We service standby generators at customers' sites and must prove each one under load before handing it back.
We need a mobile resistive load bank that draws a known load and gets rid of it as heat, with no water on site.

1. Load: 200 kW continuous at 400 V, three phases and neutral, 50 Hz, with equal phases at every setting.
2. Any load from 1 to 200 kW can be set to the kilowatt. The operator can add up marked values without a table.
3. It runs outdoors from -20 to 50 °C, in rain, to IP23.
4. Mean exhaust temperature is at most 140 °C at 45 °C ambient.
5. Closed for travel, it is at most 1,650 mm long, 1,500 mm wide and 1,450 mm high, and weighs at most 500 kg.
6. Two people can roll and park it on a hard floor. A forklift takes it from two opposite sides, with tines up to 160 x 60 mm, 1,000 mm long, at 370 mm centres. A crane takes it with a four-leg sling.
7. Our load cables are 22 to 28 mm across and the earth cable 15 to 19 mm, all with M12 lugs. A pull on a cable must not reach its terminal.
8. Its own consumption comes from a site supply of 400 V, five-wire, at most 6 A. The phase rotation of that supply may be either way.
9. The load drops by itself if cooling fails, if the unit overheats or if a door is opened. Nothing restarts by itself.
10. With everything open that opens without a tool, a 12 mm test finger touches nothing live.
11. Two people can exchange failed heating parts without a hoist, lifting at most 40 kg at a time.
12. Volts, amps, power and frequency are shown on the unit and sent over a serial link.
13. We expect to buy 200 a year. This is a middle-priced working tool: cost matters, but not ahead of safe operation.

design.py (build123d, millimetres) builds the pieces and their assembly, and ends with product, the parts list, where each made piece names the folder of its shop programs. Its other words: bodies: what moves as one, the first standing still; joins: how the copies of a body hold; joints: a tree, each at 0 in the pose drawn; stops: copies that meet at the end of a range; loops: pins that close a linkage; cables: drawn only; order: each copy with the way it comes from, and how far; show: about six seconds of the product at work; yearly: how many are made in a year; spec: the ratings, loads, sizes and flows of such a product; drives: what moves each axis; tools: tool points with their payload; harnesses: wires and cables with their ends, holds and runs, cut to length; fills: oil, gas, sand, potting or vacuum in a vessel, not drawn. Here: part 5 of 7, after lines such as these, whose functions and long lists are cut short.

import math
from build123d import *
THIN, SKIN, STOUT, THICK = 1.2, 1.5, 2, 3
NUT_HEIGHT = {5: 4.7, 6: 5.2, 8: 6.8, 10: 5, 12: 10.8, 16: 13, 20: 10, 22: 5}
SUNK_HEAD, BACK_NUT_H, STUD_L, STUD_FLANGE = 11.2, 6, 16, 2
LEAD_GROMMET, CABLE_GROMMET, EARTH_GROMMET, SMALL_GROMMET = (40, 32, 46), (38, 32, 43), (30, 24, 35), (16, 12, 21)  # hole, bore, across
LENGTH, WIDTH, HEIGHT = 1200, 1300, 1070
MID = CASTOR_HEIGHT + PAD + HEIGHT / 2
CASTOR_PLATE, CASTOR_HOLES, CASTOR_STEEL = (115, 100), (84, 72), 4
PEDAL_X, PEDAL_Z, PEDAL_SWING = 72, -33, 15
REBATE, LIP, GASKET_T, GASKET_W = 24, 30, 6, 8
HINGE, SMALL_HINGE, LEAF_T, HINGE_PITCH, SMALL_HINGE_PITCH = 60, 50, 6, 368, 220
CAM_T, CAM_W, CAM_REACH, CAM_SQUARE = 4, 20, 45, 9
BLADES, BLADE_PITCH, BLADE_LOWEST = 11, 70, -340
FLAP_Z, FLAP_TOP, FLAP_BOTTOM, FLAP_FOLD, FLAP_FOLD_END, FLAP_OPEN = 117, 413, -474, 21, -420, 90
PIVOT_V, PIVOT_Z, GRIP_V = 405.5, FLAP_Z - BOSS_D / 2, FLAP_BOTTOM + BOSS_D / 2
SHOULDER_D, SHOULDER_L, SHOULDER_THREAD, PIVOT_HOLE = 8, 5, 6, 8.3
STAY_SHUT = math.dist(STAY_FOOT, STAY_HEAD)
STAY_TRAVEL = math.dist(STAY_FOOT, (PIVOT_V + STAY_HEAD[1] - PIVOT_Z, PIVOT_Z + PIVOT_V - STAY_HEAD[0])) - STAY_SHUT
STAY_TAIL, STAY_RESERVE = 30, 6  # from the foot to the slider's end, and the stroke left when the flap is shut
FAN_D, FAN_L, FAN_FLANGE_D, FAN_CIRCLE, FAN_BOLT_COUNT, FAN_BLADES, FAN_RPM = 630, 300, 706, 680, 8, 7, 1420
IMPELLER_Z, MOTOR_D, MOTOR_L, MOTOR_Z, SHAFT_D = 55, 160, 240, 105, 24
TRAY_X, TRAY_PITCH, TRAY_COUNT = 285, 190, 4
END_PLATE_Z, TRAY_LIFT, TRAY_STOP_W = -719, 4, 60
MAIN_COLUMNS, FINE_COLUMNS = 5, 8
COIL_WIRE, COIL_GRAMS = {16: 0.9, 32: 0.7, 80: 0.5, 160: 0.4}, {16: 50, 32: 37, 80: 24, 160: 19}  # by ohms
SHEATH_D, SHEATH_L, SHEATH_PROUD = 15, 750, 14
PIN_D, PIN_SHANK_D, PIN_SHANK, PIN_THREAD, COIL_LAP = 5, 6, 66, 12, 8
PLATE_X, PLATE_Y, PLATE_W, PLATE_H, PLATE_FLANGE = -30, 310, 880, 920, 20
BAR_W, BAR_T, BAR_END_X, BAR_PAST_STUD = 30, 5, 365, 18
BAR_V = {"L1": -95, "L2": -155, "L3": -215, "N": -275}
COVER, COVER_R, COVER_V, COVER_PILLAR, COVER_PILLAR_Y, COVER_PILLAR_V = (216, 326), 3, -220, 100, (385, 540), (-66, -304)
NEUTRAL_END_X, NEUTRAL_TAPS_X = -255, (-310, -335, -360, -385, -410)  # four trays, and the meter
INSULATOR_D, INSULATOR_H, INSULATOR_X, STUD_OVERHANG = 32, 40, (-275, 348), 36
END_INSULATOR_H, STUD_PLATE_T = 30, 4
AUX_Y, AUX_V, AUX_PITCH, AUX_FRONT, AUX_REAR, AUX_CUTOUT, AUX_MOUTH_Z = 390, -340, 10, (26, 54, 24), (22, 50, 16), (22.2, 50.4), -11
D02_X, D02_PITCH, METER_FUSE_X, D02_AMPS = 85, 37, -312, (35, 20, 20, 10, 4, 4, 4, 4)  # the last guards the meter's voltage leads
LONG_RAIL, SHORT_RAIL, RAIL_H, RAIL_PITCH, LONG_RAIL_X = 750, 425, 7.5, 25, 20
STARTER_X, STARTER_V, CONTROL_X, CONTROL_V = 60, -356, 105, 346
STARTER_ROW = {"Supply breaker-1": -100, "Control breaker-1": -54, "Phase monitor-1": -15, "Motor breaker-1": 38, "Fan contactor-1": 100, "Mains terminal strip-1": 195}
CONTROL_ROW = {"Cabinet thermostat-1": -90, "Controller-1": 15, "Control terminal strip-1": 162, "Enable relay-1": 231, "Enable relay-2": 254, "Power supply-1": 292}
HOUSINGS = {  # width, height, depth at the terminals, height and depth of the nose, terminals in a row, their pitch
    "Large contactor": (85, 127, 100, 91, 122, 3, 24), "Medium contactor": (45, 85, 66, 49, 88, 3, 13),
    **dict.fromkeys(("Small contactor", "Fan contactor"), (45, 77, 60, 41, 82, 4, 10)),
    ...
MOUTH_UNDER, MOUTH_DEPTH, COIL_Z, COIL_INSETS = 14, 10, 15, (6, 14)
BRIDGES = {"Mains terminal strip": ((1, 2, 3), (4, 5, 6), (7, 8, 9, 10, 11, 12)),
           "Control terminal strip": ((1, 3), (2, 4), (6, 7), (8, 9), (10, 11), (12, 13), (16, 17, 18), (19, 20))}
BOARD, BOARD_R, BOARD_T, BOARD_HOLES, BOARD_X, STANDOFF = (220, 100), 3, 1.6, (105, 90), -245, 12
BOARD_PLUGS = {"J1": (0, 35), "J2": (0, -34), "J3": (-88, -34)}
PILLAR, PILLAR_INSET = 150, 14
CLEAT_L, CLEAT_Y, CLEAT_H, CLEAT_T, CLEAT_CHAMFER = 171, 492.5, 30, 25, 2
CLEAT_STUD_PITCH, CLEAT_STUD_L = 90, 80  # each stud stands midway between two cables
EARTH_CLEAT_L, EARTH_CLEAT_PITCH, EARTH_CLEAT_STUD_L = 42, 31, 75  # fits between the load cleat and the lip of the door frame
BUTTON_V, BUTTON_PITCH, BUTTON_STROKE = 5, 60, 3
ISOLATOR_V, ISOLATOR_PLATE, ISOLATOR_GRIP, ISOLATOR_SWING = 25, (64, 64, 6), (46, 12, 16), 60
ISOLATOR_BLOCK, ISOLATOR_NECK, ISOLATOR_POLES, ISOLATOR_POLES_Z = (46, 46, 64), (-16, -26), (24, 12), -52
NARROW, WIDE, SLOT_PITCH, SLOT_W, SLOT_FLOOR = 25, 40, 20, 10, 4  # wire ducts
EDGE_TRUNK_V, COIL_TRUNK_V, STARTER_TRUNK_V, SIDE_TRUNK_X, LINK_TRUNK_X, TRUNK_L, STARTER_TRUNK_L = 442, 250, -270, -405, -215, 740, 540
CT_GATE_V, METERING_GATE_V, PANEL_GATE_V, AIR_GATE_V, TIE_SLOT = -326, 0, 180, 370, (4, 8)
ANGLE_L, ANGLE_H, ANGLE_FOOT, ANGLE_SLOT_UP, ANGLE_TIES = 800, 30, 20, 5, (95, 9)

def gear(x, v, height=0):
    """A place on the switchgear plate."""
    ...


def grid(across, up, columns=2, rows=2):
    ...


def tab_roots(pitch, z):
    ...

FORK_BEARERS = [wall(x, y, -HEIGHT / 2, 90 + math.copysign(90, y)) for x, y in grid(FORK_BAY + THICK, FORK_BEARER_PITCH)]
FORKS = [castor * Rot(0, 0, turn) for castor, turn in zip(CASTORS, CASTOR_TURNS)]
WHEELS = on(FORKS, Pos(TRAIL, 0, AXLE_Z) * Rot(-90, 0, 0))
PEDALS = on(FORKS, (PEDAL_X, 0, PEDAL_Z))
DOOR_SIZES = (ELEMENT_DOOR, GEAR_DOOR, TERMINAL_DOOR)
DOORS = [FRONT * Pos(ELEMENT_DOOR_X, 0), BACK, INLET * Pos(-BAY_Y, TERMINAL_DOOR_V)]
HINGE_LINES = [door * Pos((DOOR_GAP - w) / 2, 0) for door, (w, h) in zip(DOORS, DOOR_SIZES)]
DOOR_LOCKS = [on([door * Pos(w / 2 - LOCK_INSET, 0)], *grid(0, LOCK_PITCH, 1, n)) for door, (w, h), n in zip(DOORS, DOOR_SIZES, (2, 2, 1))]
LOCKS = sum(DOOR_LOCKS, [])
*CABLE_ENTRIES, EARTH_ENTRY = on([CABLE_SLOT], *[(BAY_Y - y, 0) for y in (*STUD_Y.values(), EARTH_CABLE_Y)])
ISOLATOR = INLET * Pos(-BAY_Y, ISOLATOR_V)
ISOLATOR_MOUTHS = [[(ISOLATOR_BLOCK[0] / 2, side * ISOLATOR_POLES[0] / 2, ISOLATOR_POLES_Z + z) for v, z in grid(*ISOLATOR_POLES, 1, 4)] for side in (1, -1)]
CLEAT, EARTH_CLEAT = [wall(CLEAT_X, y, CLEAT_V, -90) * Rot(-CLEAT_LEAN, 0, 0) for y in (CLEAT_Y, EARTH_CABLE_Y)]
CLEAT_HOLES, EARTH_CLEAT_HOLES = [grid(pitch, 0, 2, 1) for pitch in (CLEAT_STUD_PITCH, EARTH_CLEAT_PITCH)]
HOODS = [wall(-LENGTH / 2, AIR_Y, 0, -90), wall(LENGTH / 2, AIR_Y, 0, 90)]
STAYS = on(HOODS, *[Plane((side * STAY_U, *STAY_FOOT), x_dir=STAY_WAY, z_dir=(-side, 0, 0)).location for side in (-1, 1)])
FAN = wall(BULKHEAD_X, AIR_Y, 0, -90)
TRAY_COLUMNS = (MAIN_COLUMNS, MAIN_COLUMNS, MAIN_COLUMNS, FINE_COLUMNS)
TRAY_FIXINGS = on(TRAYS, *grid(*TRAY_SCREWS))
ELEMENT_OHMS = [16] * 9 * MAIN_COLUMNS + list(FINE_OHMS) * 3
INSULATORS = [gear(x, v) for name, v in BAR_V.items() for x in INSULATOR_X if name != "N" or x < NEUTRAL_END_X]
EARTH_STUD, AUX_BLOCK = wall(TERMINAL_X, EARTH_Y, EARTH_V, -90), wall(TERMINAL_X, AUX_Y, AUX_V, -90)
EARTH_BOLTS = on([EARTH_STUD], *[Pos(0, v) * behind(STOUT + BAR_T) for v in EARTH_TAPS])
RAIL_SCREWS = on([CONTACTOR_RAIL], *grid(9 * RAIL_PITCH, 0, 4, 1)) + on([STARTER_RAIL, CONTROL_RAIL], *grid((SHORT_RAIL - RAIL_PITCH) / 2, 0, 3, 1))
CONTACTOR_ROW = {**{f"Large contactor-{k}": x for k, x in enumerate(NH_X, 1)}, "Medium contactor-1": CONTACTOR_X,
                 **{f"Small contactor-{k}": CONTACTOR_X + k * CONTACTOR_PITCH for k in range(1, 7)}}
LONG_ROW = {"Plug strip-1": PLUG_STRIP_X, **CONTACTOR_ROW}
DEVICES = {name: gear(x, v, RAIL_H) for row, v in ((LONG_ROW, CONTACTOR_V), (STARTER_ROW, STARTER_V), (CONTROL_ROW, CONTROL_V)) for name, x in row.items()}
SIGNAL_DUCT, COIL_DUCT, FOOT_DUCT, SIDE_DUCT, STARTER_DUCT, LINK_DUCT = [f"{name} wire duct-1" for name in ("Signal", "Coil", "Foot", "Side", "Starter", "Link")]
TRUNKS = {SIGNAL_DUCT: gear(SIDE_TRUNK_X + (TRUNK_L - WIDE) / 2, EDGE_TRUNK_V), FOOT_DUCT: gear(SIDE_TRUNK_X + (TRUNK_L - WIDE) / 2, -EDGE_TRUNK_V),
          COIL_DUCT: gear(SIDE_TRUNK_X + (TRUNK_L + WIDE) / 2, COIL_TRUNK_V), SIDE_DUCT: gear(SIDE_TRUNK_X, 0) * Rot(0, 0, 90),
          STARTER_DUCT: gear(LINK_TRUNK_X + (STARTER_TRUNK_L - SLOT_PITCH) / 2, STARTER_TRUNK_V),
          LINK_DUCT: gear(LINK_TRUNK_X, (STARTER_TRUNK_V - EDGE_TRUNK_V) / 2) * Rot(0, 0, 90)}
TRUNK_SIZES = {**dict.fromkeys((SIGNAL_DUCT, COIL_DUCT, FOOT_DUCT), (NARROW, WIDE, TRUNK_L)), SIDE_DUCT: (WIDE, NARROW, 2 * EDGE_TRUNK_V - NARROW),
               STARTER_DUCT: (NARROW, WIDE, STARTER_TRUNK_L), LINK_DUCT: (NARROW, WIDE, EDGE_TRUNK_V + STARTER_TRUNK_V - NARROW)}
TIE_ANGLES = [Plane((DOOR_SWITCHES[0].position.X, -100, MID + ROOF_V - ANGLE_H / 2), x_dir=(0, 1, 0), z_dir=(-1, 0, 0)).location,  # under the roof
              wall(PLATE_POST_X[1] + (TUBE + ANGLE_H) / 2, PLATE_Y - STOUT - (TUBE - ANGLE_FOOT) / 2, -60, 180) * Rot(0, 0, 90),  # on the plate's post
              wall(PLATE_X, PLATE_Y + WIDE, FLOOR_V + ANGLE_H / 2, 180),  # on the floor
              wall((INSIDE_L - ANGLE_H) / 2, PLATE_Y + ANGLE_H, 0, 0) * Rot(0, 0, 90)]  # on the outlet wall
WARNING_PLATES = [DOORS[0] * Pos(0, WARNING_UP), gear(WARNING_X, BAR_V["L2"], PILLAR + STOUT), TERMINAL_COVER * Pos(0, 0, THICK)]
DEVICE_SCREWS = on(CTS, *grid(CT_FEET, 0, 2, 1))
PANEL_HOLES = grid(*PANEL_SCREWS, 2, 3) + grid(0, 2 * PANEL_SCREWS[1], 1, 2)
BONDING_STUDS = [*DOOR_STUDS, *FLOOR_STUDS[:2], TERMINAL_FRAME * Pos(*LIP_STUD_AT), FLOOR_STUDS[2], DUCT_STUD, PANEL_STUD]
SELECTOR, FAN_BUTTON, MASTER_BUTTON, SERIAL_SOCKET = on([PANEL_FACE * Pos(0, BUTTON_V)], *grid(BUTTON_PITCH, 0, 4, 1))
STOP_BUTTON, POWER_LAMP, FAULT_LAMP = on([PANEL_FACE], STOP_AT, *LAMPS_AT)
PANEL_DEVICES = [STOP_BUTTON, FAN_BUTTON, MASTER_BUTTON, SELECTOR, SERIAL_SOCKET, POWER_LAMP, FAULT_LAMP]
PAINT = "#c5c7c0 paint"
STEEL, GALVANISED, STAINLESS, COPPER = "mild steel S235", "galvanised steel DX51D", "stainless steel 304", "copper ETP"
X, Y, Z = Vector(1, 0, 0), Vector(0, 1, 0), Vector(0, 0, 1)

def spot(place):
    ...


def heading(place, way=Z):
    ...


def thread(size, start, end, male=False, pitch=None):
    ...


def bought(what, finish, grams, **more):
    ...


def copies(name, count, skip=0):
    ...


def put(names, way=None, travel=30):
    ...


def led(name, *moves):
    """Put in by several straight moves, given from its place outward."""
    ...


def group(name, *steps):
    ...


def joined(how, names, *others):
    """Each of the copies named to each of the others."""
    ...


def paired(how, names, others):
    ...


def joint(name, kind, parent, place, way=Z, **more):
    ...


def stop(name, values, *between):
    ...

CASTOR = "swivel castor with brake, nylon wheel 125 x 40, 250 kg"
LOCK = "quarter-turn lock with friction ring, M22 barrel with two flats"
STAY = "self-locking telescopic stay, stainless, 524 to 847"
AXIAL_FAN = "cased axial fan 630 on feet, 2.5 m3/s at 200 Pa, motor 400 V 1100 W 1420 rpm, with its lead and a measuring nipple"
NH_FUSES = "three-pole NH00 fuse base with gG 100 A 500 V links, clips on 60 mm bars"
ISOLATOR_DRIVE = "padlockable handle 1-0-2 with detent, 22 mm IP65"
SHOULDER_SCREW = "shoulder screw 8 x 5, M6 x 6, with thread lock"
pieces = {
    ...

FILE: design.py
    **{name: bought(f"weld stud M{size} x {length}", "steel", grams, material=STEEL, threads=[thread(size, 0, length, male=True)])
       for name, size, length, grams in (("Plate stud", 8, STUD_L, 6), ("Cleat stud", 8, CLEAT_STUD_L, 26), ("Earth cleat stud", 5, EARTH_CLEAT_STUD_L, 9))},
    "Earth stud": bought("flanged earthing weld stud M6 x 16", "steel", 6, material=STEEL, threads=[thread(6, STUD_FLANGE, STUD_L, male=True)]),
    "Frame earth stud": bought("flanged earthing weld stud M8 x 16", "steel", 10, material=STEEL, threads=[thread(8, STUD_FLANGE, STUD_L, male=True)]),
    **dict.fromkeys(("Device nut", "Isolator nut"), bought("panel nut M22 x 1", "nickel", 6, threads=[thread(22, 0, NUT_HEIGHT[22])])),
    **{name: bought(SHOULDER_SCREW, "blackened steel", 9, threads=[thread(6, 0, -SHOULDER_THREAD, male=True)])
       for name in ("Flap pivot screw", "Stay foot screw", "Stay head screw")},
    "Lifting eye": bought("eye bolt M16, DIN 580", "zinc steel", 280, threads=[thread(16, 0, -27, male=True)]),

    "Castor plate": bought(CASTOR, "black paint", 550, material=STEEL),
    "Castor fork": bought(CASTOR, "black paint", 870, material=STEEL),
    "Castor axle": bought(CASTOR, "zinc steel", 85, material=STEEL),
    "Castor wheel": bought(CASTOR, "#e6d9a2 plastic", 400, material="PA6"),
    "Castor pedal": bought(CASTOR, "black paint", 150, material=STEEL),
    "Hinge jamb half": bought("surface hinge 60 x 60", "chrome", 80),
    "Hinge door half": bought("surface hinge 60 x 60", "chrome", 70),
    "Small hinge jamb half": bought("surface hinge 50 x 50", "chrome", 58),
    "Small hinge door half": bought("surface hinge 50 x 50", "chrome", 48),
    "Lock body": bought(LOCK, "black paint", 70, threads=[thread(22, 0, -20, male=True, pitch=1.5)]),
    "Lock spindle": bought(LOCK, "black paint", 35, threads=[thread(6, -REBATE - SKIN - CAM_T + 0.3, 10 - REBATE - SKIN)]),
    "Lock cam": bought("ramped lock cam 45, for a square of 9", "zinc steel", 30, material=STEEL),
    "Door interlock switch": bought("plunger switch 250 V 6 A, M10 bush", "black plastic", 40, threads=[thread(10, -SKIN, 12, male=True)]),
    "Guard mesh": bought("welded steel mesh 100 x 12.5 x 2, cut 802 x 840", PAINT, 1520, material=STEEL),
    "Tube plug": bought("ribbed plug for tube 16", "black plastic", 2, material="LDPE"),
    "Stay sleeve": bought(STAY, "stainless steel", 250),
    "Stay slider": bought(STAY, "stainless steel", 220),
    "Flap catch": bought("magnetic catch 30 N, ferrite in a stainless case, to 150 C", "stainless steel", 35),

    "Fan casing and motor": bought(AXIAL_FAN, "dark grey paint", 27000),
    "Fan impeller": bought(AXIAL_FAN, "aluminium", 4500),
    "Cable gland": bought("cable gland M20 x 1.5, grips 6 to 13", "grey plastic", 12, threads=[thread(20, 0, -13, male=True)]),
    "Pressure tap": bought("bulkhead hose elbow M10 x 1 for 6 x 4 hose", "brass", 28, threads=[thread(10, 0, -9, male=True)]),
    "Exhaust thermostat": bought("stem thermostat 180 C with thermal cut-out 220 C, reset by hand, 250 V 6 A", "stainless steel", 90,
                                 threads=[thread(10, 0, -10, male=True)]),

    **{f"Heating coil {ohms} ohm": bought(f"ready-wound heating coil, NiCr 80/20 wire {wire}, bore {PIN_SHANK_D}, 231 V {400 ** 2 / 3 / ohms:.0f} W", "nichrome",
                                          COIL_GRAMS[ohms], material="nichrome") for ohms, wire in COIL_WIRE.items()},
    **{name: bought(f"standoff insulator {height} high, M8, 1000 V", "#a0261c plastic", grams, material="BMC",
                    threads=[thread(8, 0, height // 3), thread(8, height, height - height // 3)])
       for name, height, grams in (("Standoff insulator", INSULATOR_H, 70), ("End insulator", END_INSULATOR_H, 55))},
    "Current transformer": bought("current transformer 400/5 A, window 31 x 11", "black plastic", 260),
    "NH fuse base": bought(NH_FUSES, "light grey plastic", 850),
    "NH fuse link": bought(NH_FUSES, "white plastic", 160),
    **{f"Fuse base {amps} A": bought(f"three-pole D02 fuse base with gG {amps} A 400 V links, clips on 60 mm bars", "light grey plastic", 230) for amps in D02_AMPS},
    "Long DIN rail": bought(f"slotted DIN rail 35 x 7.5 x {LONG_RAIL}", "zinc steel", 250),
    "Short DIN rail": bought(f"slotted DIN rail 35 x 7.5 x {SHORT_RAIL}", "zinc steel", 120),
    "Large contactor": bought("three-pole contactor AC-1 125 A, coil 230 V, DIN clip", "dark grey plastic", 1600),
    "Medium contactor": bought("three-pole contactor AC-1 50 A, coil 230 V, DIN clip", "dark grey plastic", 380),
    "Small contactor": bought("three-pole contactor AC-1 25 A, coil 230 V, DIN clip", "dark grey plastic", 320),
    "Fan contactor": bought("three-pole contactor AC-3 9 A with auxiliary contact, coil 24 V 4 W with diode, DIN clip", "dark grey plastic", 320),
    "Supply breaker": bought("four-pole isolating circuit breaker C10 400 V, DIN clip", "white plastic", 460),
    "Control breaker": bought("one-pole circuit breaker C6 230 V, DIN clip", "white plastic", 115),
    "Phase monitor": bought("phase sequence and voltage relay 400 V, DIN clip", "light grey plastic", 110),
    "Motor breaker": bought("motor protection breaker 2.5 to 4 A with auxiliary contact, DIN clip", "dark grey plastic", 300),
    **{name: bought("terminal block of 20 ways for 2.5 mm2, with bridges and end stops, DIN clip", "grey plastic", 180) for name in BRIDGES},
    "Plug strip": bought("terminal block 400 V 12 A with two coded sockets of 16 poles at 5.08, DIN clip", "green plastic", 150),
    "Enable relay": bought("safety relay 250 V 6 A with monitored start on a rising edge, supply 24 V 2 W, DIN clip", "yellow plastic", 160),
    "Controller": bought("programmable controller 24 V 8 W, 24 in, 16 out, RS232 and RS485, DIN clip", "light grey plastic", 520),
    "Power supply": bought("power supply 230 V to 24 V 60 W, DIN clip", "dark grey plastic", 190),
    "Cabinet thermostat": bought("thermostat, opens at 66 C, 250 V 10 A, DIN clip", "light grey plastic", 40),
    "Air pressure switch": bought("differential air pressure switch 12 to 100 Pa, set to 20, 250 V 1.5 A", "grey plastic", 150),
    "Warning plate": bought("self-adhesive warning plate 100 x 60, engraved: live until the generator's breaker is open; lock it open before unscrewing "
                            "a cover or tray, and prove the terminals dead before touching them", "yellow plastic", 7),
    "Auxiliary terminal block": bought("mains inlet: five-way feed-through terminal block 400 V 32 A with levers, snap-in", "black plastic", 70),
    **{duct[:-2]: bought(f"self-adhesive slotted wire duct {width} x {height} with lid, cut {length}", "grey plastic", round(0.3 * length))
       for duct, (width, height, length) in TRUNK_SIZES.items()},
    **{name: bought(f"{kind} for a hole of {sizes[0]}, bore {sizes[1]}", "black rubber", grams, material="rubber EPDM") for name, kind, sizes, grams in (
        ("Lead grommet", "open grommet", LEAD_GROMMET, 5), ("Small grommet", "open grommet", SMALL_GROMMET, 1.5),
        ("Cable grommet", "grommet with slit membrane", CABLE_GROMMET, 5), ("Earth cable grommet", "grommet with slit membrane", EARTH_GROMMET, 4))},
    **{name: bought(f"insulating hexagon spacer M5 x {length}", "white plastic", grams, threads=[thread(5, 0, -6, male=True), thread(5, length, length - 12)])
       for name, length, grams in (("Shield pillar", PILLAR, 20), ("Cover pillar", COVER_PILLAR, 14))},

    "Power meter": bought("three-phase power meter 96 x 96 for 400 V and 5 A, supply 24 V 4 W, RS485, gasketed front IP54", "black plastic", 380),
    "Step switch": bought("snap-in rocker switch with sealing boot IP65, 250 V 6 A", "black plastic", 6),
    "Meter clip": bought("panel clip for a 96 x 96 case", "black plastic", 3, material="PA6"),
    "Emergency stop body": bought("latching emergency stop switch 22 mm IP65, 250 V 6 A", "yellow plastic", 35, threads=[thread(22, 0, -16, male=True)]),
    "Emergency stop button": bought("latching emergency stop switch 22 mm IP65, 250 V 6 A", "red plastic", 15),
    "Button body": bought("latching push switch 22 mm IP65, 24 V", "chrome", 30, threads=[thread(22, 0, -16, male=True)]),
    "Button cap": bought("latching push switch 22 mm IP65, 24 V", "green plastic", 5),
    "Selector body": bought("selector switch 22 mm IP65 with detent, 24 V", "chrome", 30, threads=[thread(22, 0, -16, male=True)]),
    "Selector knob": bought("selector switch 22 mm IP65 with detent, 24 V", "black plastic", 6),
    "Power lamp": bought("LED signal lamp 22 mm IP65, 24 V 0.5 W", "white plastic", 20, threads=[thread(22, 0, -16, male=True)]),
    "Fault lamp": bought("LED signal lamp with buzzer 22 mm IP65, 24 V 0.7 W", "red plastic", 25, threads=[thread(22, 0, -16, male=True)]),
    "Serial socket": bought("five-pole data socket 22 mm, potted IP67, M12 socket behind", "chrome", 30, threads=[thread(22, 0, -16, male=True)]),
    "Isolator head": bought(ISOLATOR_DRIVE, "yellow plastic", 35, threads=[thread(22, 0, ISOLATOR_NECK[0], male=True)]),
    "Isolator handle": bought(ISOLATOR_DRIVE, "red plastic", 20),
    "Isolator block": bought("four-pole reversing switch-disconnector 400 V 25 A, finger-proof push-in terminals", "black plastic", 170),
}

bodies, joins, joints, stops, loops = {"cabinet": []}, [], [], [], []

# ---- Cabinet: MIG welds, the skins stitched to the frame and their corners ground
posts, side_rails, cross_rails = [*copies("Post", 3), "Hinge post-1"], copies("Side rail", 4), copies("Cross rail", 6)
fork_bearers, panel_nuts = copies("Fork bearer", len(FORK_BEARERS)), copies("Panel clinch nut", len(PANEL_HOLES))
floor_studs, cleat_studs = [f"Earth stud-{k}" for k in (4, 5, 7)], copies("Cleat stud", len(CLEAT_HOLES)) + copies("Earth cleat stud", len(EARTH_CLEAT_HOLES))
entry_grommets = [*copies("Cable grommet", len(CABLE_ENTRIES)), "Earth cable grommet-1"]
joins += joined("weld", [*posts, "Post-4", "Post-5", *side_rails[:2], *cross_rails[:2], *copies("Duct bearer", 2), *copies("Castor pad", 4),
                         *copies("Pocket channel", 2), *copies("Base channel", 3), *floor_studs, "Frame earth stud-1", *fork_bearers], "Floor-1")
joins += joined("weld", copies("Base channel", 3), *copies("Pocket channel", 2))
joins += paired("weld", fork_bearers, copies("Base channel", 2) * 2) + paired("weld", fork_bearers, copies("Base channel", 2, 1) * 2)
joins += joined("weld", [*side_rails[::2], "Front wall-1"], posts[0], posts[1]) + joined("weld", [*side_rails[1::2], "Back wall-1"], posts[2], posts[3])
joins += joined("weld", [*cross_rails[:4:2], "Inlet wall-1"], posts[0], posts[3]) + joined("weld", [*cross_rails[1:4:2], "Outlet wall-1"], posts[1], posts[2])
joins += joined("weld", cross_rails[4:], *side_rails[2:]) + joined("weld", ["Post-4", "Post-5", *cross_rails[4:]], "Roof-1")
joins += joined("weld", ["Front wall-1", "Back wall-1"], "Inlet wall-1", "Outlet wall-1", "Roof-1", "Floor-1") + joined("weld", ["Inlet wall-1", "Outlet wall-1"], "Roof-1", "Floor-1")
joins += paired("weld", copies("Eye plate", 4), [side_rails[k] for k in (2, 2, 3, 3)]) + paired("weld", copies("Eye plate", 4), [cross_rails[k] for k in (2, 3, 3, 2)])
joins += paired("weld", copies("Eye weld nut", 4), copies("Eye plate", 4)) + paired("weld", copies("Plate stud", 4) + copies("Plate ledge", 2), ["Post-4", "Post-5"] * 3)
joins += joined("press", copies("Hood clinch nut", 10) + panel_nuts, "Inlet wall-1") + joined("press", copies("Hood clinch nut", 10, 10), "Outlet wall-1")
joins += joined("press", copies("Jamb clinch nut", 6), "Front wall-1") + joined("press", copies("Jamb clinch nut", 6, 6), "Back wall-1")
joins += paired("press", copies("Duct clinch nut", 4), copies("Duct bearer", 2) * 2)
joins += joined("stake", copies("Jamb rivet nut", 4), "Hinge post-1")
joins += joined("weld", "Gland plate-1", "Inlet wall-1") + joined("snap", entry_grommets, "Gland plate-1")
joins += joined("weld", "Earth stud-6", "Terminal door frame-1")
joins += joined("weld", "Bay partition-1", "Inlet wall-1", "Hinge post-1") + joined("snap", "Small grommet-1", "Bay partition-1")
joins += joined("weld", "Cleat seat-1", "Floor-1", "Bay partition-1", "Switchgear door frame-1") + joined("weld", cleat_studs, "Cleat seat-1")
joins += paired("weld", copies("Tie angle", 4), ["Roof-1", "Post-5", "Floor-1", "Outlet wall-1"])
cabinet_steps = [
    put("Floor-1"),
    put(copies("Base channel", 3), -Z), put(fork_bearers[:2], -Y, 480), put(fork_bearers[2:], Y, 480),
    put("Pocket channel-1", -Y, 60), put("Pocket channel-2", Y, 60), put(copies("Castor pad", 4), -Z),
    put([*posts, "Post-4", "Post-5", *floor_studs, "Frame earth stud-1", "Tie angle-3"], Z),
    *[step for k in (1, 2) for step in (group(f"bearer {k}", put(f"Duct bearer-{k}"), put(copies("Duct clinch nut", 4)[k - 1::2], -Z)), put(f"@bearer {k}", Z))],
    put(copies("Plate stud", 4) + copies("Plate ledge", 2), Y), put(copies("Jamb rivet nut", 4), -X),
    put(side_rails, Z, 40), put(cross_rails, Z, 40), put("Tie angle-2", X),
    group("cleat seat", put("Cleat seat-1"), put(cleat_studs, heading(CLEAT))), led("@cleat seat", 40 * Z, 50 * X, 360 * Y), put("Bay partition-1", Z, 40),
    put(copies("Eye plate", 4), Z), put(copies("Eye weld nut", 4), -Z),
    put("Roof-1", Z), put("Tie angle-1", -Z),
    group("inlet wall", put("Inlet wall-1"), put(copies("Hood clinch nut", 10) + panel_nuts, X), put(["Terminal door frame-1", "Gland plate-1"], X),
          put("Earth stud-6", -X)),
    put("@inlet wall", -X, 40),
    group("outlet wall", put("Outlet wall-1"), put([*copies("Hood clinch nut", 10, 10), "Tie angle-4"], -X)), put("@outlet wall", X, 40),
    group("front wall", put("Front wall-1"), put(copies("Jamb clinch nut", 6), Y), put("Element door frame-1", Y)), put("@front wall", -Y, 40),
    group("back wall", put("Back wall-1"), put(copies("Jamb clinch nut", 6, 6), -Y), put("Switchgear door frame-1", -Y)), put("@back wall", Y, 40),
    put(copies("Eye seal", 4), Z), put(copies("Lifting eye", 4), Z), put([*entry_grommets, "Cable gland-2", "Earth nut-6"], -X),
    led("Gland nut-2", 40 * X, 150 * Z, 50 * Y, -100 * X), put("Small grommet-1", Z),
    *[led(f"Earth nut-{k}", 200 * Z, 200 * heading(door)) for k, door in enumerate(DOORS[:2], 4)],
    led("Earth nut-7", 200 * Z, 200 * X, -200 * Y), led("Frame earth nut-1", 200 * Z, 200 * Y),
]

# ---- Castors
for k, fork in enumerate(FORKS, 1):
    bodies |= {f"swivel {k}": [f"Castor fork-{k}", f"Castor axle-{k}"], f"wheel {k}": [f"Castor wheel-{k}"], f"brake {k}": [f"Castor pedal-{k}"]}
    joints += [joint(f"swivel {k}", "hinge", "cabinet", fork), joint(f"wheel {k}", "hinge", f"swivel {k}", WHEELS[k - 1]),
               joint(f"brake {k}", "hinge", f"swivel {k}", PEDALS[k - 1], Y, range=[0, PEDAL_SWING], holds_by=[f"Castor pedal-{k}", f"Castor fork-{k}"])]
    stops += stop(f"brake {k}", [0], f"Castor pedal-{k}", f"Castor fork-{k}") + stop(f"brake {k}", [PEDAL_SWING], f"Castor pedal-{k}", f"Castor wheel-{k}")
    cabinet_steps += [put([f"Castor {part}-{k}" for part in ("plate", "fork", "axle", "wheel", "pedal")], -Z)]
    cabinet_steps += [led(bolt, -12.3 * Z, 1.55 * Vector(hole), -140 * Z) for bolt, hole in zip(copies("Castor bolt", 4, 4 * (k - 1)), grid(*CASTOR_HOLES))]

# ---- Duct and fan: spot-welded laps; collar, runners and fan rails are tacked
bodies["fan"] = ["Fan impeller-1"]
joints += [joint("fan", "hinge", "cabinet", FAN * Pos(0, 0, MOTOR_Z))]
joins += joined("weld", ["Duct deck-1", "Duct top-1", "Fan bulkhead-1", "Duct collar-1", *copies("Tray runner", 8)], "Duct front-1", "Duct back-1")
joins += joined("weld", ["Fan bulkhead-1", "Duct collar-1"], "Duct deck-1", "Duct top-1") + joined("press", copies("Fan clinch nut", FAN_BOLT_COUNT), "Fan bulkhead-1")
joins += joined("weld", ["Lead tray-1", "Earth stud-8"], "Duct front-1") + joined("weld", "Lead tray-2", "Duct top-1")
joins += joined("snap", "Small grommet-2", "Duct back-1")
tray_nuts = copies("Tray clinch nut", len(TRAY_FIXINGS))
joins += joined("weld", copies("Fan rail", 2), "Duct deck-1", "Fan bulkhead-1") + joined("press", tray_nuts, "Duct front-1")
duct_steps = [
    group("bulkhead", put("Fan bulkhead-1"), put(copies("Fan clinch nut", FAN_BOLT_COUNT), X)),
    group("duct front", put("Duct front-1"), put(tray_nuts, Y)),
    group("duct", put("Duct deck-1"), put("@bulkhead", Z), put(copies("Fan rail", 2), Z), put("@duct front", -Y), put(copies("Tray runner", 8), Y), put("Duct back-1", Y),
          put("Duct top-1", Z), put("Duct collar-1", X), put(["Lead tray-1", "Earth stud-8"], -Y), put("Lead tray-2", Z), put("Earth nut-8", -Y),
          put(["Fan casing and motor-1", "Fan impeller-1"], -X, 480), put(copies("Fan bolt", FAN_BOLT_COUNT), -X, 480)),
    put("@duct", X, LENGTH + 10), *[led(f"Duct bolt-{k}", 20 * Z, 120 * (-1) ** k * X) for k in (1, 2, 3, 4)],
    led("Pressure tap-1", 150 * Y, 150 * X, 350 * Y), led("Probe nut-1", -20 * Y, -150 * X), put("Small grommet-2", Y),
    led("Air pressure switch-1", 150 * Y, 150 * X, 350 * Y), put(copies("Air switch screw", 2), Y),
    led("Cable gland-1", 50 * Y, 350 * Z, 100 * Y, 150 * X, 350 * Y), led("Gland nut-1", -20 * Y, -150 * X),
    *[led(thermostat, 160 * Y, -90 * X, 450 * Y) for thermostat in copies("Exhaust thermostat", TRAY_COUNT)],
    *[led(probe_nut, -160 * Y, 120 * X) for probe_nut in copies("Probe nut", TRAY_COUNT, 1)],
]

# ---- Elements
#   1. The coil is spot welded to its pins, and hung taut in the upright tube of 16, whose lower end a fibre washer stops.
#   2. Magnesium oxide is shaken in from above, round a guide tube that centres the coil and is drawn up ahead of the powder.
#   3. The tube is swaged down to 15 in long dies. That packs the powder from 2.4 to 2.9 g/cm3 and locks coil and pins; both ends are then cleared for the beads.
#   4. Fins and flange are nickel brazed on in one furnace run, which also anneals the sheaths and dries the powder.
#   5. Last, the ends are sealed with silicone and the beads are set in it.
tray_steps, fills = [], []
for k, ohms in enumerate(ELEMENT_OHMS, 1):
    tube, wire = f"Element sheath-{k}", f"Heating coil {ohms} ohm-{ELEMENT_OHMS[:k].count(ohms)}"
    pins, beads = copies("Element pin", 2, 2 * k - 2), copies("Element bead", 2, 2 * k - 2)
    joins += joined("braze", f"Element fins-{k}", tube) + joined("weld", pins, wire)
    joins += joined("glue", beads, tube) + paired("glue", beads, pins)
    fills += [{"in": tube, "of": "magnesium oxide sand", "litres": 0.085}]
    tray_steps += [
        group(f"core {k}", put(pins[0]), put(wire, Y), put(pins[1], Y)),
        group(f"element {k}", put(tube), put(f"@core {k}", -Y, SHEATH_L + 30), put(f"Element fins-{k}", Y, SHEATH_L)),
    ]

# ---- Trays
for k, columns in enumerate(TRAY_COLUMNS):
    kind, number = ("Main", k + 1) if columns == MAIN_COLUMNS else ("Fine", 1)
    before = sum(TRAY_COLUMNS[:k])
    pin_nuts, units = copies("Pin nut", 6 * columns, 6 * before), range(before + 1, before + columns + 1)
    for column, unit in enumerate(units, 1):
        trio = [3 * before + row * columns + column for row in range(3)]
        joins += joined("braze", f"Element flange-{unit}", *[f"Element sheath-{n}" for n in trio])
        tray_steps += [group(f"column {unit}", put(f"Element flange-{unit}"), *[put(f"@element {n}", Y, 50) for n in trio],
                             put([f"Element bead-{2 * n - 1}" for n in trio], -Y, 40), put([f"Element bead-{2 * n}" for n in trio], Y, 40))]
    tray_steps += [
        group(f"tray {k + 1}", put(f"{kind} tray-{number}"), *[led(f"@column {unit}", 45 * Y, TRAY_PITCH * Z) for unit in units],
              put(copies("Flange bolt", 2 * columns, 2 * before), -Y, 45), put(f"{kind} end plate-{number}", Y, 50), put(copies("End plate screw", 4, 4 * k), Y),
              put(f"Main star link-{number}" if kind == "Main" else copies("Fine star link", columns), Y), put(pin_nuts[1::2], Y),
              put(copies("Row link", 3, 3 * k) if kind == "Main" else copies("Pair link", 3), -Y), put(pin_nuts[::2], -Y)),
        led(f"@tray {k + 1}", -712 * Y, TRAY_LIFT * Z, -240 * Y), put(copies("Tray screw", 4, 4 * k), -Y),
    ]

# ---- Switchgear
bars = [f"Busbar {name}-1" for name in BAR_V]
fuse_bases = copies("NH fuse base", 3) + [f"Fuse base {amps} A-{D02_AMPS[:k].count(amps)}" for k, amps in enumerate(D02_AMPS, 1)]
on_rails = {"Long DIN rail-1": list(LONG_ROW), "Short DIN rail-1": list(STARTER_ROW), "Short DIN rail-2": list(CONTROL_ROW)}
neutral_nuts = copies("Neutral clinch nut", len(NEUTRAL_TAPS_X))
wire_ducts, inserts = list(TRUNKS), copies("Board standoff", 6) + copies("Pillar clinch nut", 4)
joins += joined("weld", "Lead lacing bar-1", "Switchgear plate-1") + joined("snap", copies("Lead grommet", 4), "Switchgear plate-1")
joins += [[device, rail, "snap"] for rail, devices in on_rails.items() for device in devices]
joins += joined("snap", fuse_bases, *bars[:3]) + joined("press", neutral_nuts, bars[3])
joins += joined("glue", wire_ducts, "Switchgear plate-1") + joined("press", inserts, "Switchgear plate-1")
joins += paired("weld", copies("Load terminal bolt", 4), copies("Stud plate", 4))
joins += joined("snap", "Auxiliary terminal block-1", "Terminal bracket-1") + joined("press", copies("Cover clinch nut", 4), "Terminal bracket-1")
gear_steps = [
    *[group(f"stud {name}", put(f"Stud plate-{k}"), put(f"Load terminal bolt-{k}", X, 45)) for k, name in enumerate(BAR_V, 1)],
    *[group(f"busbar {name}", put(f"Busbar {name}-1"), *[put(neutral_nuts, -Y)] * (name == "N"),
            put(f"@stud {name}", X, 45), put(f"Terminal nut-{k}", -X, 40)) for k, name in enumerate(BAR_V, 1)],
    group("terminal bracket", put("Terminal bracket-1"), put(copies("Cover clinch nut", 4), X), put(copies("End insulator", 4), -X), put("Earth bar-1", X),
          put([*copies("Insulator bolt", 4, len(INSULATORS)), *copies("Earth bar bolt", 3), "Earth terminal bolt-1"], X, 45),
          put(["Earth back nut-1", *copies("Earth bar nut", 3)], -X, 40), put("Terminal nut-5", -X, 40),
          put(["Auxiliary terminal block-1", *copies("Phase barrier", 4)], -X), put(copies("Barrier screw", 8), -X)),
    group("switchgear", put("Switchgear plate-1"), put("Lead lacing bar-1", Y), put(inserts, -Y), put(copies("Lead grommet", 4), Y),
          put(copies("Standoff insulator", len(INSULATORS)), Y), put(copies("Insulator bolt", len(INSULATORS)), -Y),
          put("@terminal bracket", Y), *[led(screw, 20 * Y, 100 * X, 100 * Y) for screw in copies("Terminal bracket screw", 3)],
          put([*copies("Current transformer", 3), *on_rails], Y), *[put(duct, Y, 50) for duct in wire_ducts],
          put(copies("Device screw", len(DEVICE_SCREWS)) + copies("Rail screw", len(RAIL_SCREWS)), Y),
          put("Stud board-1", -X, 60), *[put(f"@busbar {name}", -X, 900) for name in BAR_V],
          put(copies("Bar bolt", len(INSULATORS)) + copies("Neutral bolt", len(NEUTRAL_TAPS_X)), Y), put(copies("Bar end bolt", 4), -X),
          *[put([fuse_bases[k], *copies("NH fuse link", 3, 3 * k)], Y) for k in range(3)], put(fuse_bases[3:], Y), put(sum(on_rails.values(), []), Y),
          put("Relay board-1", Y), put(copies("Board screw", 6), Y), put(copies("Shield pillar", 4), Y)),
    led("@switchgear", 24 * Y, 65 * X, 380 * Y), put(copies("Plate washer", 4), Y), put(copies("Plate nut", 4), Y),
    led("Terminal brace-1", 10 * X, 18.5 * Y, 125 * X, 80 * Y), put(copies("Brace screw", 2), -X), put(copies("Brace screw", 2, 2), X),
    led("Cable cleat-1", (CLEAT_STUD_L + 2) * heading(CLEAT), -60 * X), led("Cable cleat-2", (CLEAT_STUD_L + 2 - CLEAT_H) * heading(CLEAT), -60 * X),
    led("Earth cleat-1", (EARTH_CLEAT_STUD_L + 2) * heading(CLEAT), -60 * X),
    led("Earth cleat-2", (EARTH_CLEAT_STUD_L + 2 - CLEAT_H) * heading(CLEAT), -60 * X),
    put(copies("Cleat nut", len(CLEAT_HOLES)) + copies("Earth cleat nut", len(EARTH_CLEAT_HOLES)), heading(CLEAT)),
]
shield_steps = [put("Bar shield-1", Y, 350), put(copies("Shield screw", 4), Y),
                put(copies("Cover pillar", 4), -X, 150), put("Terminal cover-1", -X, 50), put(copies("Cover screw", 4), -X),
                put("Warning plate-2", Y), put("Warning plate-3", -X)]
joins += paired("glue", copies("Warning plate", len(WARNING_PLATES)), ["Element door-1", "Bar shield-1", "Terminal cover-1"])

# ---- Control panel and isolator
BUTTONS = {"emergency stop": (STOP_BUTTON, "Emergency stop button-1", "Emergency stop body-1"),
           "fan button": (FAN_BUTTON, "Button cap-1", "Button body-1"), "master load button": (MASTER_BUTTON, "Button cap-2", "Button body-2")}
for name, (place, *pair) in BUTTONS.items():
    bodies[name] = pair[:1]
    joints += [joint(name, "slide", "cabinet", place, -Z, range=[0, BUTTON_STROKE], holds_by=pair)]
    stops += stop(name, [0, BUTTON_STROKE], *pair)
bodies["selector"] = ["Selector knob-1"]
joints += [joint("selector", "hinge", "cabinet", SELECTOR, range=[0, 90], holds_by=["Selector knob-1", "Selector body-1"])]
stops += stop("selector", [0, 90], "Selector knob-1", "Selector body-1")
bodies["isolator"] = ["Isolator handle-1"]
joints += [joint("isolator", "hinge", "cabinet", ISOLATOR, range=[-ISOLATOR_SWING, ISOLATOR_SWING], holds_by=["Isolator handle-1", "Isolator head-1"])]
stops += stop("isolator", [-ISOLATOR_SWING, ISOLATOR_SWING], "Isolator handle-1", "Isolator head-1")
joins += joined("snap", "Isolator block-1", "Isolator head-1")
on_panel = ["Panel lacing bar-1", "Cable lacing bar-1", "Earth stud-9"]
joins += joined("snap", copies("Step switch", 9), "Control panel-1") + joined("press", copies("Meter clip", 2), "Power meter-1")
joins += joined("weld", on_panel, "Control panel-1") + joined("glue", "Panel gasket-1", "Inlet wall-1")
panel_steps = [
    put(["Isolator head-1", "Isolator handle-1"], -X), put("Isolator nut-1", X), led("Isolator block-1", 120 * X, 220 * Y),
    group("control panel", put("Control panel-1"), put(on_panel, X), put("Earth nut-9", X),
          *[put(pair, -X, 50) for place, *pair in BUTTONS.values()], put(["Selector body-1", "Selector knob-1"], -X, 50),
          put(["Power lamp-1", "Fault lamp-1", "Serial socket-1"], -X, 50), put(copies("Device nut", len(PANEL_DEVICES)), X, 50),
          put(["Power meter-1", *copies("Step switch", 9)], -X, 80), led("Meter clip-1", -5 * Y, 80 * X), led("Meter clip-2", 5 * Y, 80 * X)),
    put("Panel gasket-1", -X), put("@control panel", -X, 120), put(copies("Panel screw", len(PANEL_HOLES)), -X),
]

# ---- Doors
switch_steps, door_steps = [], []
for k, (title, skin) in enumerate((("Element door", "Front wall-1"), ("Switchgear door", "Back wall-1"), ("Terminal door", "Inlet wall-1"))):
    name, out = title.lower(), heading(DOORS[k])
    hinge, count, skip = (("Hinge", 3, 0), ("Hinge", 3, 3), ("Small hinge", 2, 0))[k]
    jamb_halves, door_halves = copies(f"{hinge} jamb half", count, skip), copies(f"{hinge} door half", count, skip)
    screws, nuts, locks = copies("Door screw", 2 * count, 6 * k), copies("Door nut", 2 * count, 6 * k), range(2 * k + 1, 2 * k + 1 + len(DOOR_LOCKS[k]))
    welded = [f"Earth stud-{k + 1}", *copies("Door stiffener", (1, 2, 0)[k], k)]
    bodies[name] = [f"{title}-1", *welded, f"Earth nut-{k + 1}", *door_halves, *screws, *nuts, *[f"Lock {part}-{n}" for n in locks for part in ("body", "back nut")]]
    joints += [joint(name, "hinge", "cabinet", HINGE_LINES[k] * Pos(0, 0, LEAF_T), -Y, range=[0, 180], after={f"lock {n}": 90 for n in locks}, holds_by="hand")]
    stops += stop(name, [0], f"{title}-1", f"{title} gasket-1") + stop(name, [180], door_halves[0], jamb_halves[0])
    for n in locks:
        bodies[f"lock {n}"] = [f"Lock spindle-{n}", f"Lock cam-{n}", f"Cam screw-{n}"]
        joints += [joint(f"lock {n}", "hinge", name, LOCKS[n - 1], range=[0, 90], holds_by=[f"Lock spindle-{n}", f"Lock body-{n}"])]
        stops += stop(f"lock {n}", [0, 90], f"Lock spindle-{n}", f"Lock body-{n}")
    joins += joined("weld", welded, f"{title}-1") + [[f"{title} frame-1", skin, "weld"], [f"{title} gasket-1", f"{title} frame-1", "glue"]]
    hooked = {"at": spot(DOORS[k] * Pos(DOOR_SIZES[k][0] / 2 - LIP, 0, -REBATE - SKIN)), "axis": list(Z), "angle": (2, 1.5, 5.2)[k]}  # cams first, then the hinges
    switch_steps += [led(f"Door interlock switch-{k + 1}", -25 * out, -40 * Z, 120 * out), put(f"Interlock nut-{k + 1}", out)]
    door_steps += [
        put(f"{title} gasket-1", out),
        group(name, put(f"{title}-1"), put(welded, -out), put(f"Earth nut-{k + 1}", -out), *[put(list(pair), out) for pair in zip(jamb_halves, door_halves)],
              put(screws, out), put(nuts, -out), *[put([f"Lock body-{n}", f"Lock spindle-{n}"], out, 40) for n in locks], put([f"Lock back nut-{n}" for n in locks], -out),
              put([f"Lock cam-{n}" for n in locks], -out), put([f"Cam screw-{n}" for n in locks], -out)),
        {**led(f"@{name}", -(16, 15, 16)[k] * heading(DOORS[k], X), 60 * out), "turn": hooked}, put(copies("Jamb screw", 2 * count, 6 * k), out),
    ]

bodies["element door"] += ["Warning plate-1"]
door_steps += [put("Warning plate-1", -Y)]

# ---- Hoods and flaps: two stays lock each flap open, and two magnetic catches hold it shut
hood_steps = []
for k, end in enumerate(("inlet", "outlet")):
    name, out, right, flap = f"{end} flap", heading(HOODS[k]), heading(HOODS[k], X), f"Flap-{k + 1}"
    cheeks, blades = [f"Left cheek-{k + 1}", f"Right cheek-{k + 1}"], copies("Louvre blade", BLADES, BLADES * k)
    roof, sill, mesh, grip = f"Hood roof-{k + 1}", f"Hood sill-{k + 1}", f"Guard mesh-{k + 1}", f"Grip tube-{k + 1}"
    bosses, pivots, lugs, plugs, stay_lugs, sleeves, sliders, feet, heads = (copies(part, 2, 2 * k) for part in (
        "Flap boss", "Flap pivot screw", "Pivot lug", "Tube plug", "Stay lug", "Stay sleeve", "Stay slider", "Stay foot screw", "Stay head screw"))
    lug_nuts, bracket_screws = copies("Lug weld nut", 2, 2 * k), copies("Stay bracket screw", 4, 4 * k)
    bodies[name] = [flap, grip, *bosses, *pivots, *plugs, *stay_lugs, *lug_nuts, *heads]
    joints += [joint(name, "hinge", "cabinet", HOODS[k] * Pos(0, PIVOT_V, PIVOT_Z), -X, range=[0, FLAP_OPEN], holds_by=[sliders[0], sleeves[0]])]
    stops += stop(name, [0], flap, sill) + stop(name, [FLAP_OPEN], sliders[0], sleeves[0])
    for n in (2 * k + 1, 2 * k + 2):
        bodies |= {f"stay {n}": [f"Stay sleeve-{n}"], f"stay slider {n}": [f"Stay slider-{n}"]}
        joints += [joint(f"stay {n}", "hinge", "cabinet", STAYS[n - 1]), joint(f"stay slider {n}", "slide", f"stay {n}", STAYS[n - 1], X, range=[-STAY_RESERVE, STAY_TRAVEL])]
        stops += stop(f"stay slider {n}", [-STAY_RESERVE, STAY_TRAVEL], f"Stay slider-{n}", f"Stay sleeve-{n}")
        loops += [{"between": [f"stay slider {n}", name], "at": spot(STAYS[n - 1] * Pos(STAY_SHUT, 0)), "axis": list(right)}]
    joins += joined("weld", [roof, sill, *blades], *cheeks) + joined("weld", blades[::5], mesh) + joined("weld", lugs, roof)
    joins += joined("weld", [*bosses, *stay_lugs, grip], flap) + paired("weld", lug_nuts, stay_lugs) + joined("press", plugs, grip)
    hood_steps += [
        *[group(f"bracket {n}", put(f"Stay bracket-{n}"), put(f"Flap catch-{n}", side * right), put(copies("Catch screw", 2, 2 * n - 2), side * right))
          for n, side in ((2 * k + 1, 1), (2 * k + 2, -1))],
        group(name, put(flap), put([*bosses, *stay_lugs, grip], -out), put([plugs[0], lug_nuts[0]], -right), put([plugs[1], lug_nuts[1]], right),
              put([sleeves[0], sliders[0]], right), put([sleeves[1], sliders[1]], -right), put(f"@bracket {2 * k + 1}", -right), put(f"@bracket {2 * k + 2}", right),
              *[led(screw, 20 * side * right, -60 * out) for pair in (heads, feet) for screw, side in zip(pair, (1, -1))]),
        group(f"{end} hood", put(cheeks[0]), put([roof, sill, *blades], right), put(cheeks[1], right), put(mesh, -out), put(lugs, Z), put(f"@{name}", out, 110),
              put([pivots[0], *bracket_screws[::2]], -right), put([pivots[1], *bracket_screws[1::2]], right)),
        put(f"@{end} hood", out), put(copies("Hood screw", 10, 10 * k), out),
    ]


# ======== Wiring

# Plate and panel are wired on the bench, the rest before the shield goes on, and the doors' earth straps once the doors are hung.
ON_BENCH, ON_PANEL, IN_CABINET, DOORS_HUNG = "Shield pillar-1", "Meter clip-2", "Panel screw-1", "Jamb screw-16"
WIRE_BEND, LOOM_BEND, CABLE_BEND, DATA_BEND, LEAD_BEND = 12, 15, 24, 36, 40
LOW, MIDDLE, HIGH = 9, 19, 30  # layers in the wire ducts
INNER_X, OUTER_X = SIDE_TRUNK_X + SLOT_PITCH / 2, SIDE_TRUNK_X - SLOT_PITCH / 2  # the side duct's two lanes

PLATE_EDGE_X, OVER_EDGE, OVER_PLUG = PLATE_X - PLATE_W / 2, 30, 62
TAILS = {"ferrule": 5, "ring": 12, "spade": 12, "pluggable": 10, "M12": 40}
PHASES = {"L1": "brown", "L2": "black", "L3": "grey"}
NEUTRAL, EARTH = "light blue", "green-yellow"
AC_CONTROL, DC_CONTROL = "1.5 mm2 red", "1 mm2 600 V dark blue"  # IEC 60204-1: wires that share a duct are insulated for its highest voltage
MAINS_STRIP, CONTROL_STRIP, TOP, BOTTOM = "Mains terminal strip-1", "Control terminal strip-1", 1, -1
CONTROLLER, SUPPLY_BREAKER, CONTROL_BREAKER = "Controller-1", "Supply breaker-1", "Control breaker-1"
MOTOR_BREAKER, FAN_CONTACTOR, PLUG_STRIP, INLET_BLOCK = "Motor breaker-1", "Fan contactor-1", "Plug strip-1", "Auxiliary terminal block-1"
LOAD_CONTACTORS = list(CONTACTOR_ROW)[::-1]  # K1 to K10
STEP_KW, STEP_MM2 = (1, 2, 2, 5, 10, 10, 20, 50, 50, 50), (1.5, 1.5, 1.5, 1.5, 4, 4, 10, 25, 25, 25)
STEPS, FINE_STEPS, MAIN_STEPS, FAN_AMPS = range(1, 11), range(1, 8), range(8, 11), 2.7
GLASS_SLEEVE, SPIRAL = "white sleeve", "black spiral"
LARGE_LUG = {"mm2": 25}  # tubular lug 25-5
harnesses = []


def at(place, *offset):
    return (place * Pos(*offset)).position


def over(x, v, height):
    """A point in front of the switchgear plate."""
    return Vector(x, PLATE_Y + height, MID + v)


TRUNK_ROOMS = {duct: [sorted(span) for span in zip(at(TRUNKS[duct], -length / 2, -width / 2, 0), at(TRUNKS[duct], length / 2, width / 2, height))]
               for duct, (width, height, length) in TRUNK_SIZES.items()}


def figures(vector):
    return [round(value, 3) + 0 for value in vector]


def numbered(points):
    return dict(enumerate(points, 1))


def mouths(device, side, ways, sunk=0):
    """A rail device's terminals, counted from the left."""
    width, height, shoulder, nose, depth, count, pitch = HOUSINGS[device[:-2]]
    return {way: at(DEVICES[device], (way - (count + 1) / 2) * pitch, side * (height / 2 - sunk), shoulder - MOUTH_UNDER) for way in ways}


def duct_of(points):
    """Names the wire duct that carries a long stretch."""
    legs = [((a + b) / 2, (b - a).length) for a, b in zip(points, points[1:])]
    for duct, room in TRUNK_ROOMS.items():
        inside = [length for middle, length in legs if all(low < value < high for value, (low, high) in zip(middle, room))]
        if sum(inside) > max(sum(length for middle, length in legs) / 2, 5 * SLOT_PITCH):
            return {"in": duct}
    return {}


def load_lead(k, line):
    """The wire for one line of contactor k's step, and its current."""
    return f"{STEP_MM2[k - 1]} mm2 silicone {PHASES.get(line, NEUTRAL)}", round(1000 * STEP_KW[k - 1] / math.sqrt(3) / 400, 1)


class Harness:
    """A way is a list that starts with an end or a breakout, and goes on by corners and ties."""

    def __init__(self, name, after, bend=WIRE_BEND, layer=LOW, slack=0):
        self.bend, self.layer, self.slack, self.places = bend, layer, slack, {}
        self.ends, self.holds, self.runs, self.wires, self.cables = {}, {}, [], [], []
        harnesses.append({"name": name, "after": after, "ends": self.ends, "holds": self.holds, "runs": self.runs, "wires": self.wires, "cables": self.cables})

    def place(self, step):
        return self.places[step] if isinstance(step, str) else step

    def end(self, name, copy, by, out, pins, reach=0):
        """Terminals side by side; the way's first corner lies reach in front of them."""
        middle = sum(pins.values(), Vector()) / len(pins)
        self.ends[name] = {"on": copy, "by": by, "at": figures(middle), "out": figures(out), "pins": {str(pin): figures(point) for pin, point in pins.items()}}
        self.places[name] = middle + out * TAILS.get(by.split()[0], 0)
        return [name, middle + out * reach] if reach else [name]

    def ring(self, name, copy, size, seat, out, reach=0, **rating):
        way = self.end(name, copy, f"ring M{size}", out, {1: seat.position}, reach)
        self.ends[name] |= {"row": figures(heading(seat)), **rating}
        return way

    def spades(self, name, copy, place, tabs, reach):
        return self.end(name, copy, "spade 4.8", heading(place) * math.copysign(1, tabs[1]), numbered(at(place, *root) for root in tab_roots(*tabs)), reach)

    def socket(self, name, copy, by, mouth, reach, **more):
        """A plug in the socket of a bought unit; the way's first corner lies reach in front of its mouth."""
        self.ends[name] = {"on": copy, "by": by, "at": figures(mouth.position), "out": figures(heading(mouth)), "row": figures(heading(mouth, X)), **more}
        self.places[name] = at(mouth, 0, 0, TAILS[by.split()[0]])
        return [name, at(mouth, 0, 0, reach)]

    def hold(self, kind, point, along, **how):
        name = f"{kind} {len(self.holds) + 1}"
        self.holds[name], self.places[name] = {**how, "at": figures(point), "along": figures(along)}, point
        return name

    def tie(self, copy, point, along):
        return self.hold("tie", point, along, tie=copy)

    def run(self, way, bend=None, slack=None, **cover):
        """Lays a way with each corner rounded. Single wires are dressed to it; outside the ducts, cables and hoses are cut to its length and some slack."""
        via, points, bend, slack = [way[0]], [self.place(step) for step in way], bend or self.bend, slack or self.slack
        for k, step in enumerate(way[1:], 1):
            if isinstance(step, str):
                line = [self.place(point) for point in (*via, step)]
                duct = duct_of(line)
                length = round(sum((b - a).length for a, b in zip(line, line[1:])) + slack) if slack and not duct else 0
                self.runs.append({"via": [via[0], length, *map(figures, via[1:]), step], "dressed": not length, **(duct or cover)})
                via = [step]
                continue
            back, ahead = (points[k - 1] - step).normalized(), (points[k + 1] - step).normalized()
            half = math.radians(180 - back.get_angle(ahead)) / 2
            rooms = [(points[n] - step).length / (1 if isinstance(way[n], str) else 2) for n in (k - 1, k + 1)]
            tangent = min(bend * math.tan(half), *rooms)
            for point in (step + back * tangent, step + (back + ahead) * (tangent / 2 / (1 + math.cos(half))), step + ahead * tangent):
                if min((point - self.place(via[-1])).length, (point - points[k + 1]).length) > bend / 3:
                    via.append(point)

    def join(self, point, along, *ways, **more):
        """The ways meet at a breakout; gives the way on from there."""
        breakout = self.hold("breakout", point, along)
        for way in ways:
            self.run([*way, breakout], **more)
        return [breakout]

    def comb(self, along, *ways, bend=None, **cover):
        """Ways whose last corners lie on one line turn into it one after another."""
        rank = lambda way: round(self.place(way[-1]).dot(along))
        trunk, *rest = sorted(ways, key=rank)
        for level in sorted(set(map(rank, rest))):
            branches = [way for way in rest if rank(way) == level]
            trunk = self.join(self.place(branches[0][-1]) + along * (bend or self.bend), along, trunk, *branches, bend=bend, **cover)
        return trunk

    def into(self, duct, way):
        """Leads a way through the nearest slot of a wire duct, to this harness's layer."""
        (width, height, length), trunk = TRUNK_SIZES[duct], TRUNKS[duct]
        outside = at(trunk.inverse(), self.place(way[-1]))
        slot = min((u for u, v in grid(SLOT_PITCH, 0, length // SLOT_PITCH, 1)), key=lambda u: abs(u - outside.X))
        level = min((outside.Z + self.layer) / 2, height - SLOT_W)
        return [*way, at(trunk, slot, math.copysign(width / 2 + 3, outside.Y), level), at(trunk, slot, 0, self.layer)]

    def clamps(self, name, device, side, *ways):
        """Ferrules in a rail device, led into the duct on that side."""
        ducts = (SIGNAL_DUCT, COIL_DUCT) if device in CONTROL_ROW else (STARTER_DUCT, FOOT_DUCT)
        return self.into(ducts[side == BOTTOM], self.end(name, device, "ferrule", Z * side, mouths(device, side, ways)))

    def coil(self, name, device, duct):
        width, height = HOUSINGS[device[:-2]][:2]
        pins = {pin: at(DEVICES[device], inset - width / 2, height / 2, COIL_Z) for pin, inset in zip(("A1", "A2"), COIL_INSETS)}
        return self.into(duct, self.end(name, device, "ferrule", Z, pins))

    def plug(self, ref, duct):
        self.ends[ref] = {"board": "Relay board-1", "ref": ref}
        self.places[ref], corner = [at(gear(BOARD_X, CONTROL_V, height), *BOARD_PLUGS[ref]) for height in (WIDE, OVER_PLUG)]
        return self.into(duct, [ref, corner])

    def wire(self, net, kind, amps, *pins):
        """One wire, or a daisy chain with two wires in each twin ferrule or crimp."""
        self.wires += [[net, start, end, kind, amps] for start, end in zip(pins, pins[1:])]

    def cable(self, kind, start, end, *cores, **more):
        self.cables.append({"kind": kind, "from": start, "to": end, "cores": [[net, str(a), str(b), *rest] for net, a, b, *rest in cores], **more})


def down_link(layer):
    """From the starter duct to the foot duct."""
    return [over(LINK_TRUNK_X, STARTER_TRUNK_V, layer), over(LINK_TRUNK_X, -EDGE_TRUNK_V, layer)]


def angle_ties(harness, number, slots, across):
    """Ties through those slots of a tie angle, counted from its middle."""
    angle, edge = TIE_ANGLES[number - 1], ANGLE_H / 2 - TIE_SLOT[0]
    return [harness.tie(f"Tie angle-{number}", at(angle, slot * ANGLE_TIES[0], edge, across / 2), heading(angle, X)) for slot in slots]


def neutral_tap(number):
    """A bolt in the neutral bar, and the seat for a lug under it."""
    return f"Neutral bolt-{number}", 6, gear(NEUTRAL_TAPS_X[number - 1], BAR_V["N"], INSULATOR_H + BAR_T)


def earth_tap(number):
    return f"Earth bar bolt-{number}", 8, EARTH_BOLTS[number - 1]


def earth_stud(number):
    return f"Earth stud-{number}", 6, BONDING_STUDS[number - 1] * Pos(0, 0, STUD_FLANGE)


# ---- Auxiliary supply: from the terminal block X0 through the isolator Q0 to the supply breaker Q1
INLET_LAYER, INLET_REACH, ISOLATOR_REACH, ISOLATOR_JOIN = 14, 55, 18, 55
*live_v, earth_v = [v for u, v in grid(0, AUX_PITCH, 1, 5)]

mains = Harness("Auxiliary supply", IN_CABINET, CABLE_BEND, INLET_LAYER)
inlet = mains.end("X0", INLET_BLOCK, "ferrule", -Y, numbered(at(AUX_BLOCK, AUX_REAR[0] / 2, v, AUX_MOUTH_Z) for v in live_v), INLET_REACH)
*inlet, (x, y, z) = mains.into(SIDE_DUCT, inlet)
riser = mains.comb(Z, [*inlet, Vector(OUTER_X, y, z)],
                   [*mains.clamps("Q1 in", SUPPLY_BREAKER, BOTTOM, 1, 2, 3, 4), over(OUTER_X, -EDGE_TRUNK_V, INLET_LAYER)], bend=LOOM_BEND)
poles = [mains.end(f"Q0 {row}", "Isolator block-1", "ferrule", -Y, numbered(at(ISOLATOR, *mouth) for mouth in row_mouths), ISOLATOR_REACH)
         for row, row_mouths in zip(("in", "out"), ISOLATOR_MOUTHS)]
x, y, z = meeting = at(ISOLATOR, ISOLATOR_BLOCK[0] / 2 + ISOLATOR_JOIN, 0, ISOLATOR_POLES_Z)
mains.run([*mains.join(meeting, -Y, *poles), over(x, ISOLATOR_V, OVER_EDGE), over(PLATE_EDGE_X + WIRE_BEND, ISOLATOR_V, OVER_EDGE),
           over(SIDE_TRUNK_X - WIDE, ISOLATOR_V, INLET_LAYER), over(OUTER_X, ISOLATOR_V, INLET_LAYER), *riser])
for pole, (line, colour) in enumerate({**PHASES, "N": NEUTRAL}.items(), 1):
    mains.wire(f"AUX_{line}", f"2.5 mm2 {colour}", 1.2 if line == "N" else 4, f"X0.{pole}", f"Q0 in.{pole}")
    mains.wire(f"Q0_{line}", f"2.5 mm2 {colour}", 1.2 if line == "N" else 4, f"Q0 out.{pole}", f"Q1 in.{pole}")

# ---- Auxiliary power: motor breaker Q2, control breaker Q3, fan contactor K11, safety relays K12 and K13, power supply G1.
#      Mains strip X1: 1 to 3 neutral, 4 to 6 the 230 V control supply, 7 to 12 earth, 13 to 15 the fan.
BOND_V, BOND_REACH = -310, 80  # between the terminal block and the neutral bar

aux = Harness("Auxiliary power", ON_BENCH, LOOM_BEND)
x, y, z = earth_mouth = at(AUX_BLOCK, -AUX_REAR[0] / 2, earth_v, AUX_MOUTH_Z)
aux.run([*aux.end("X0 PE", INLET_BLOCK, "ferrule", Y, {1: earth_mouth}), *aux.ring("earth bar 2", *earth_tap(2), -Y)])
lug, tail = aux.ring("earth bar 3", *earth_tap(3), -Y, BOND_REACH)
bond = [lug, Vector(x, tail.Y, tail.Z), Vector(x, y, MID + BOND_V), over(x, BOND_V, SLOT_W), over(INNER_X, BOND_V, LOW)]
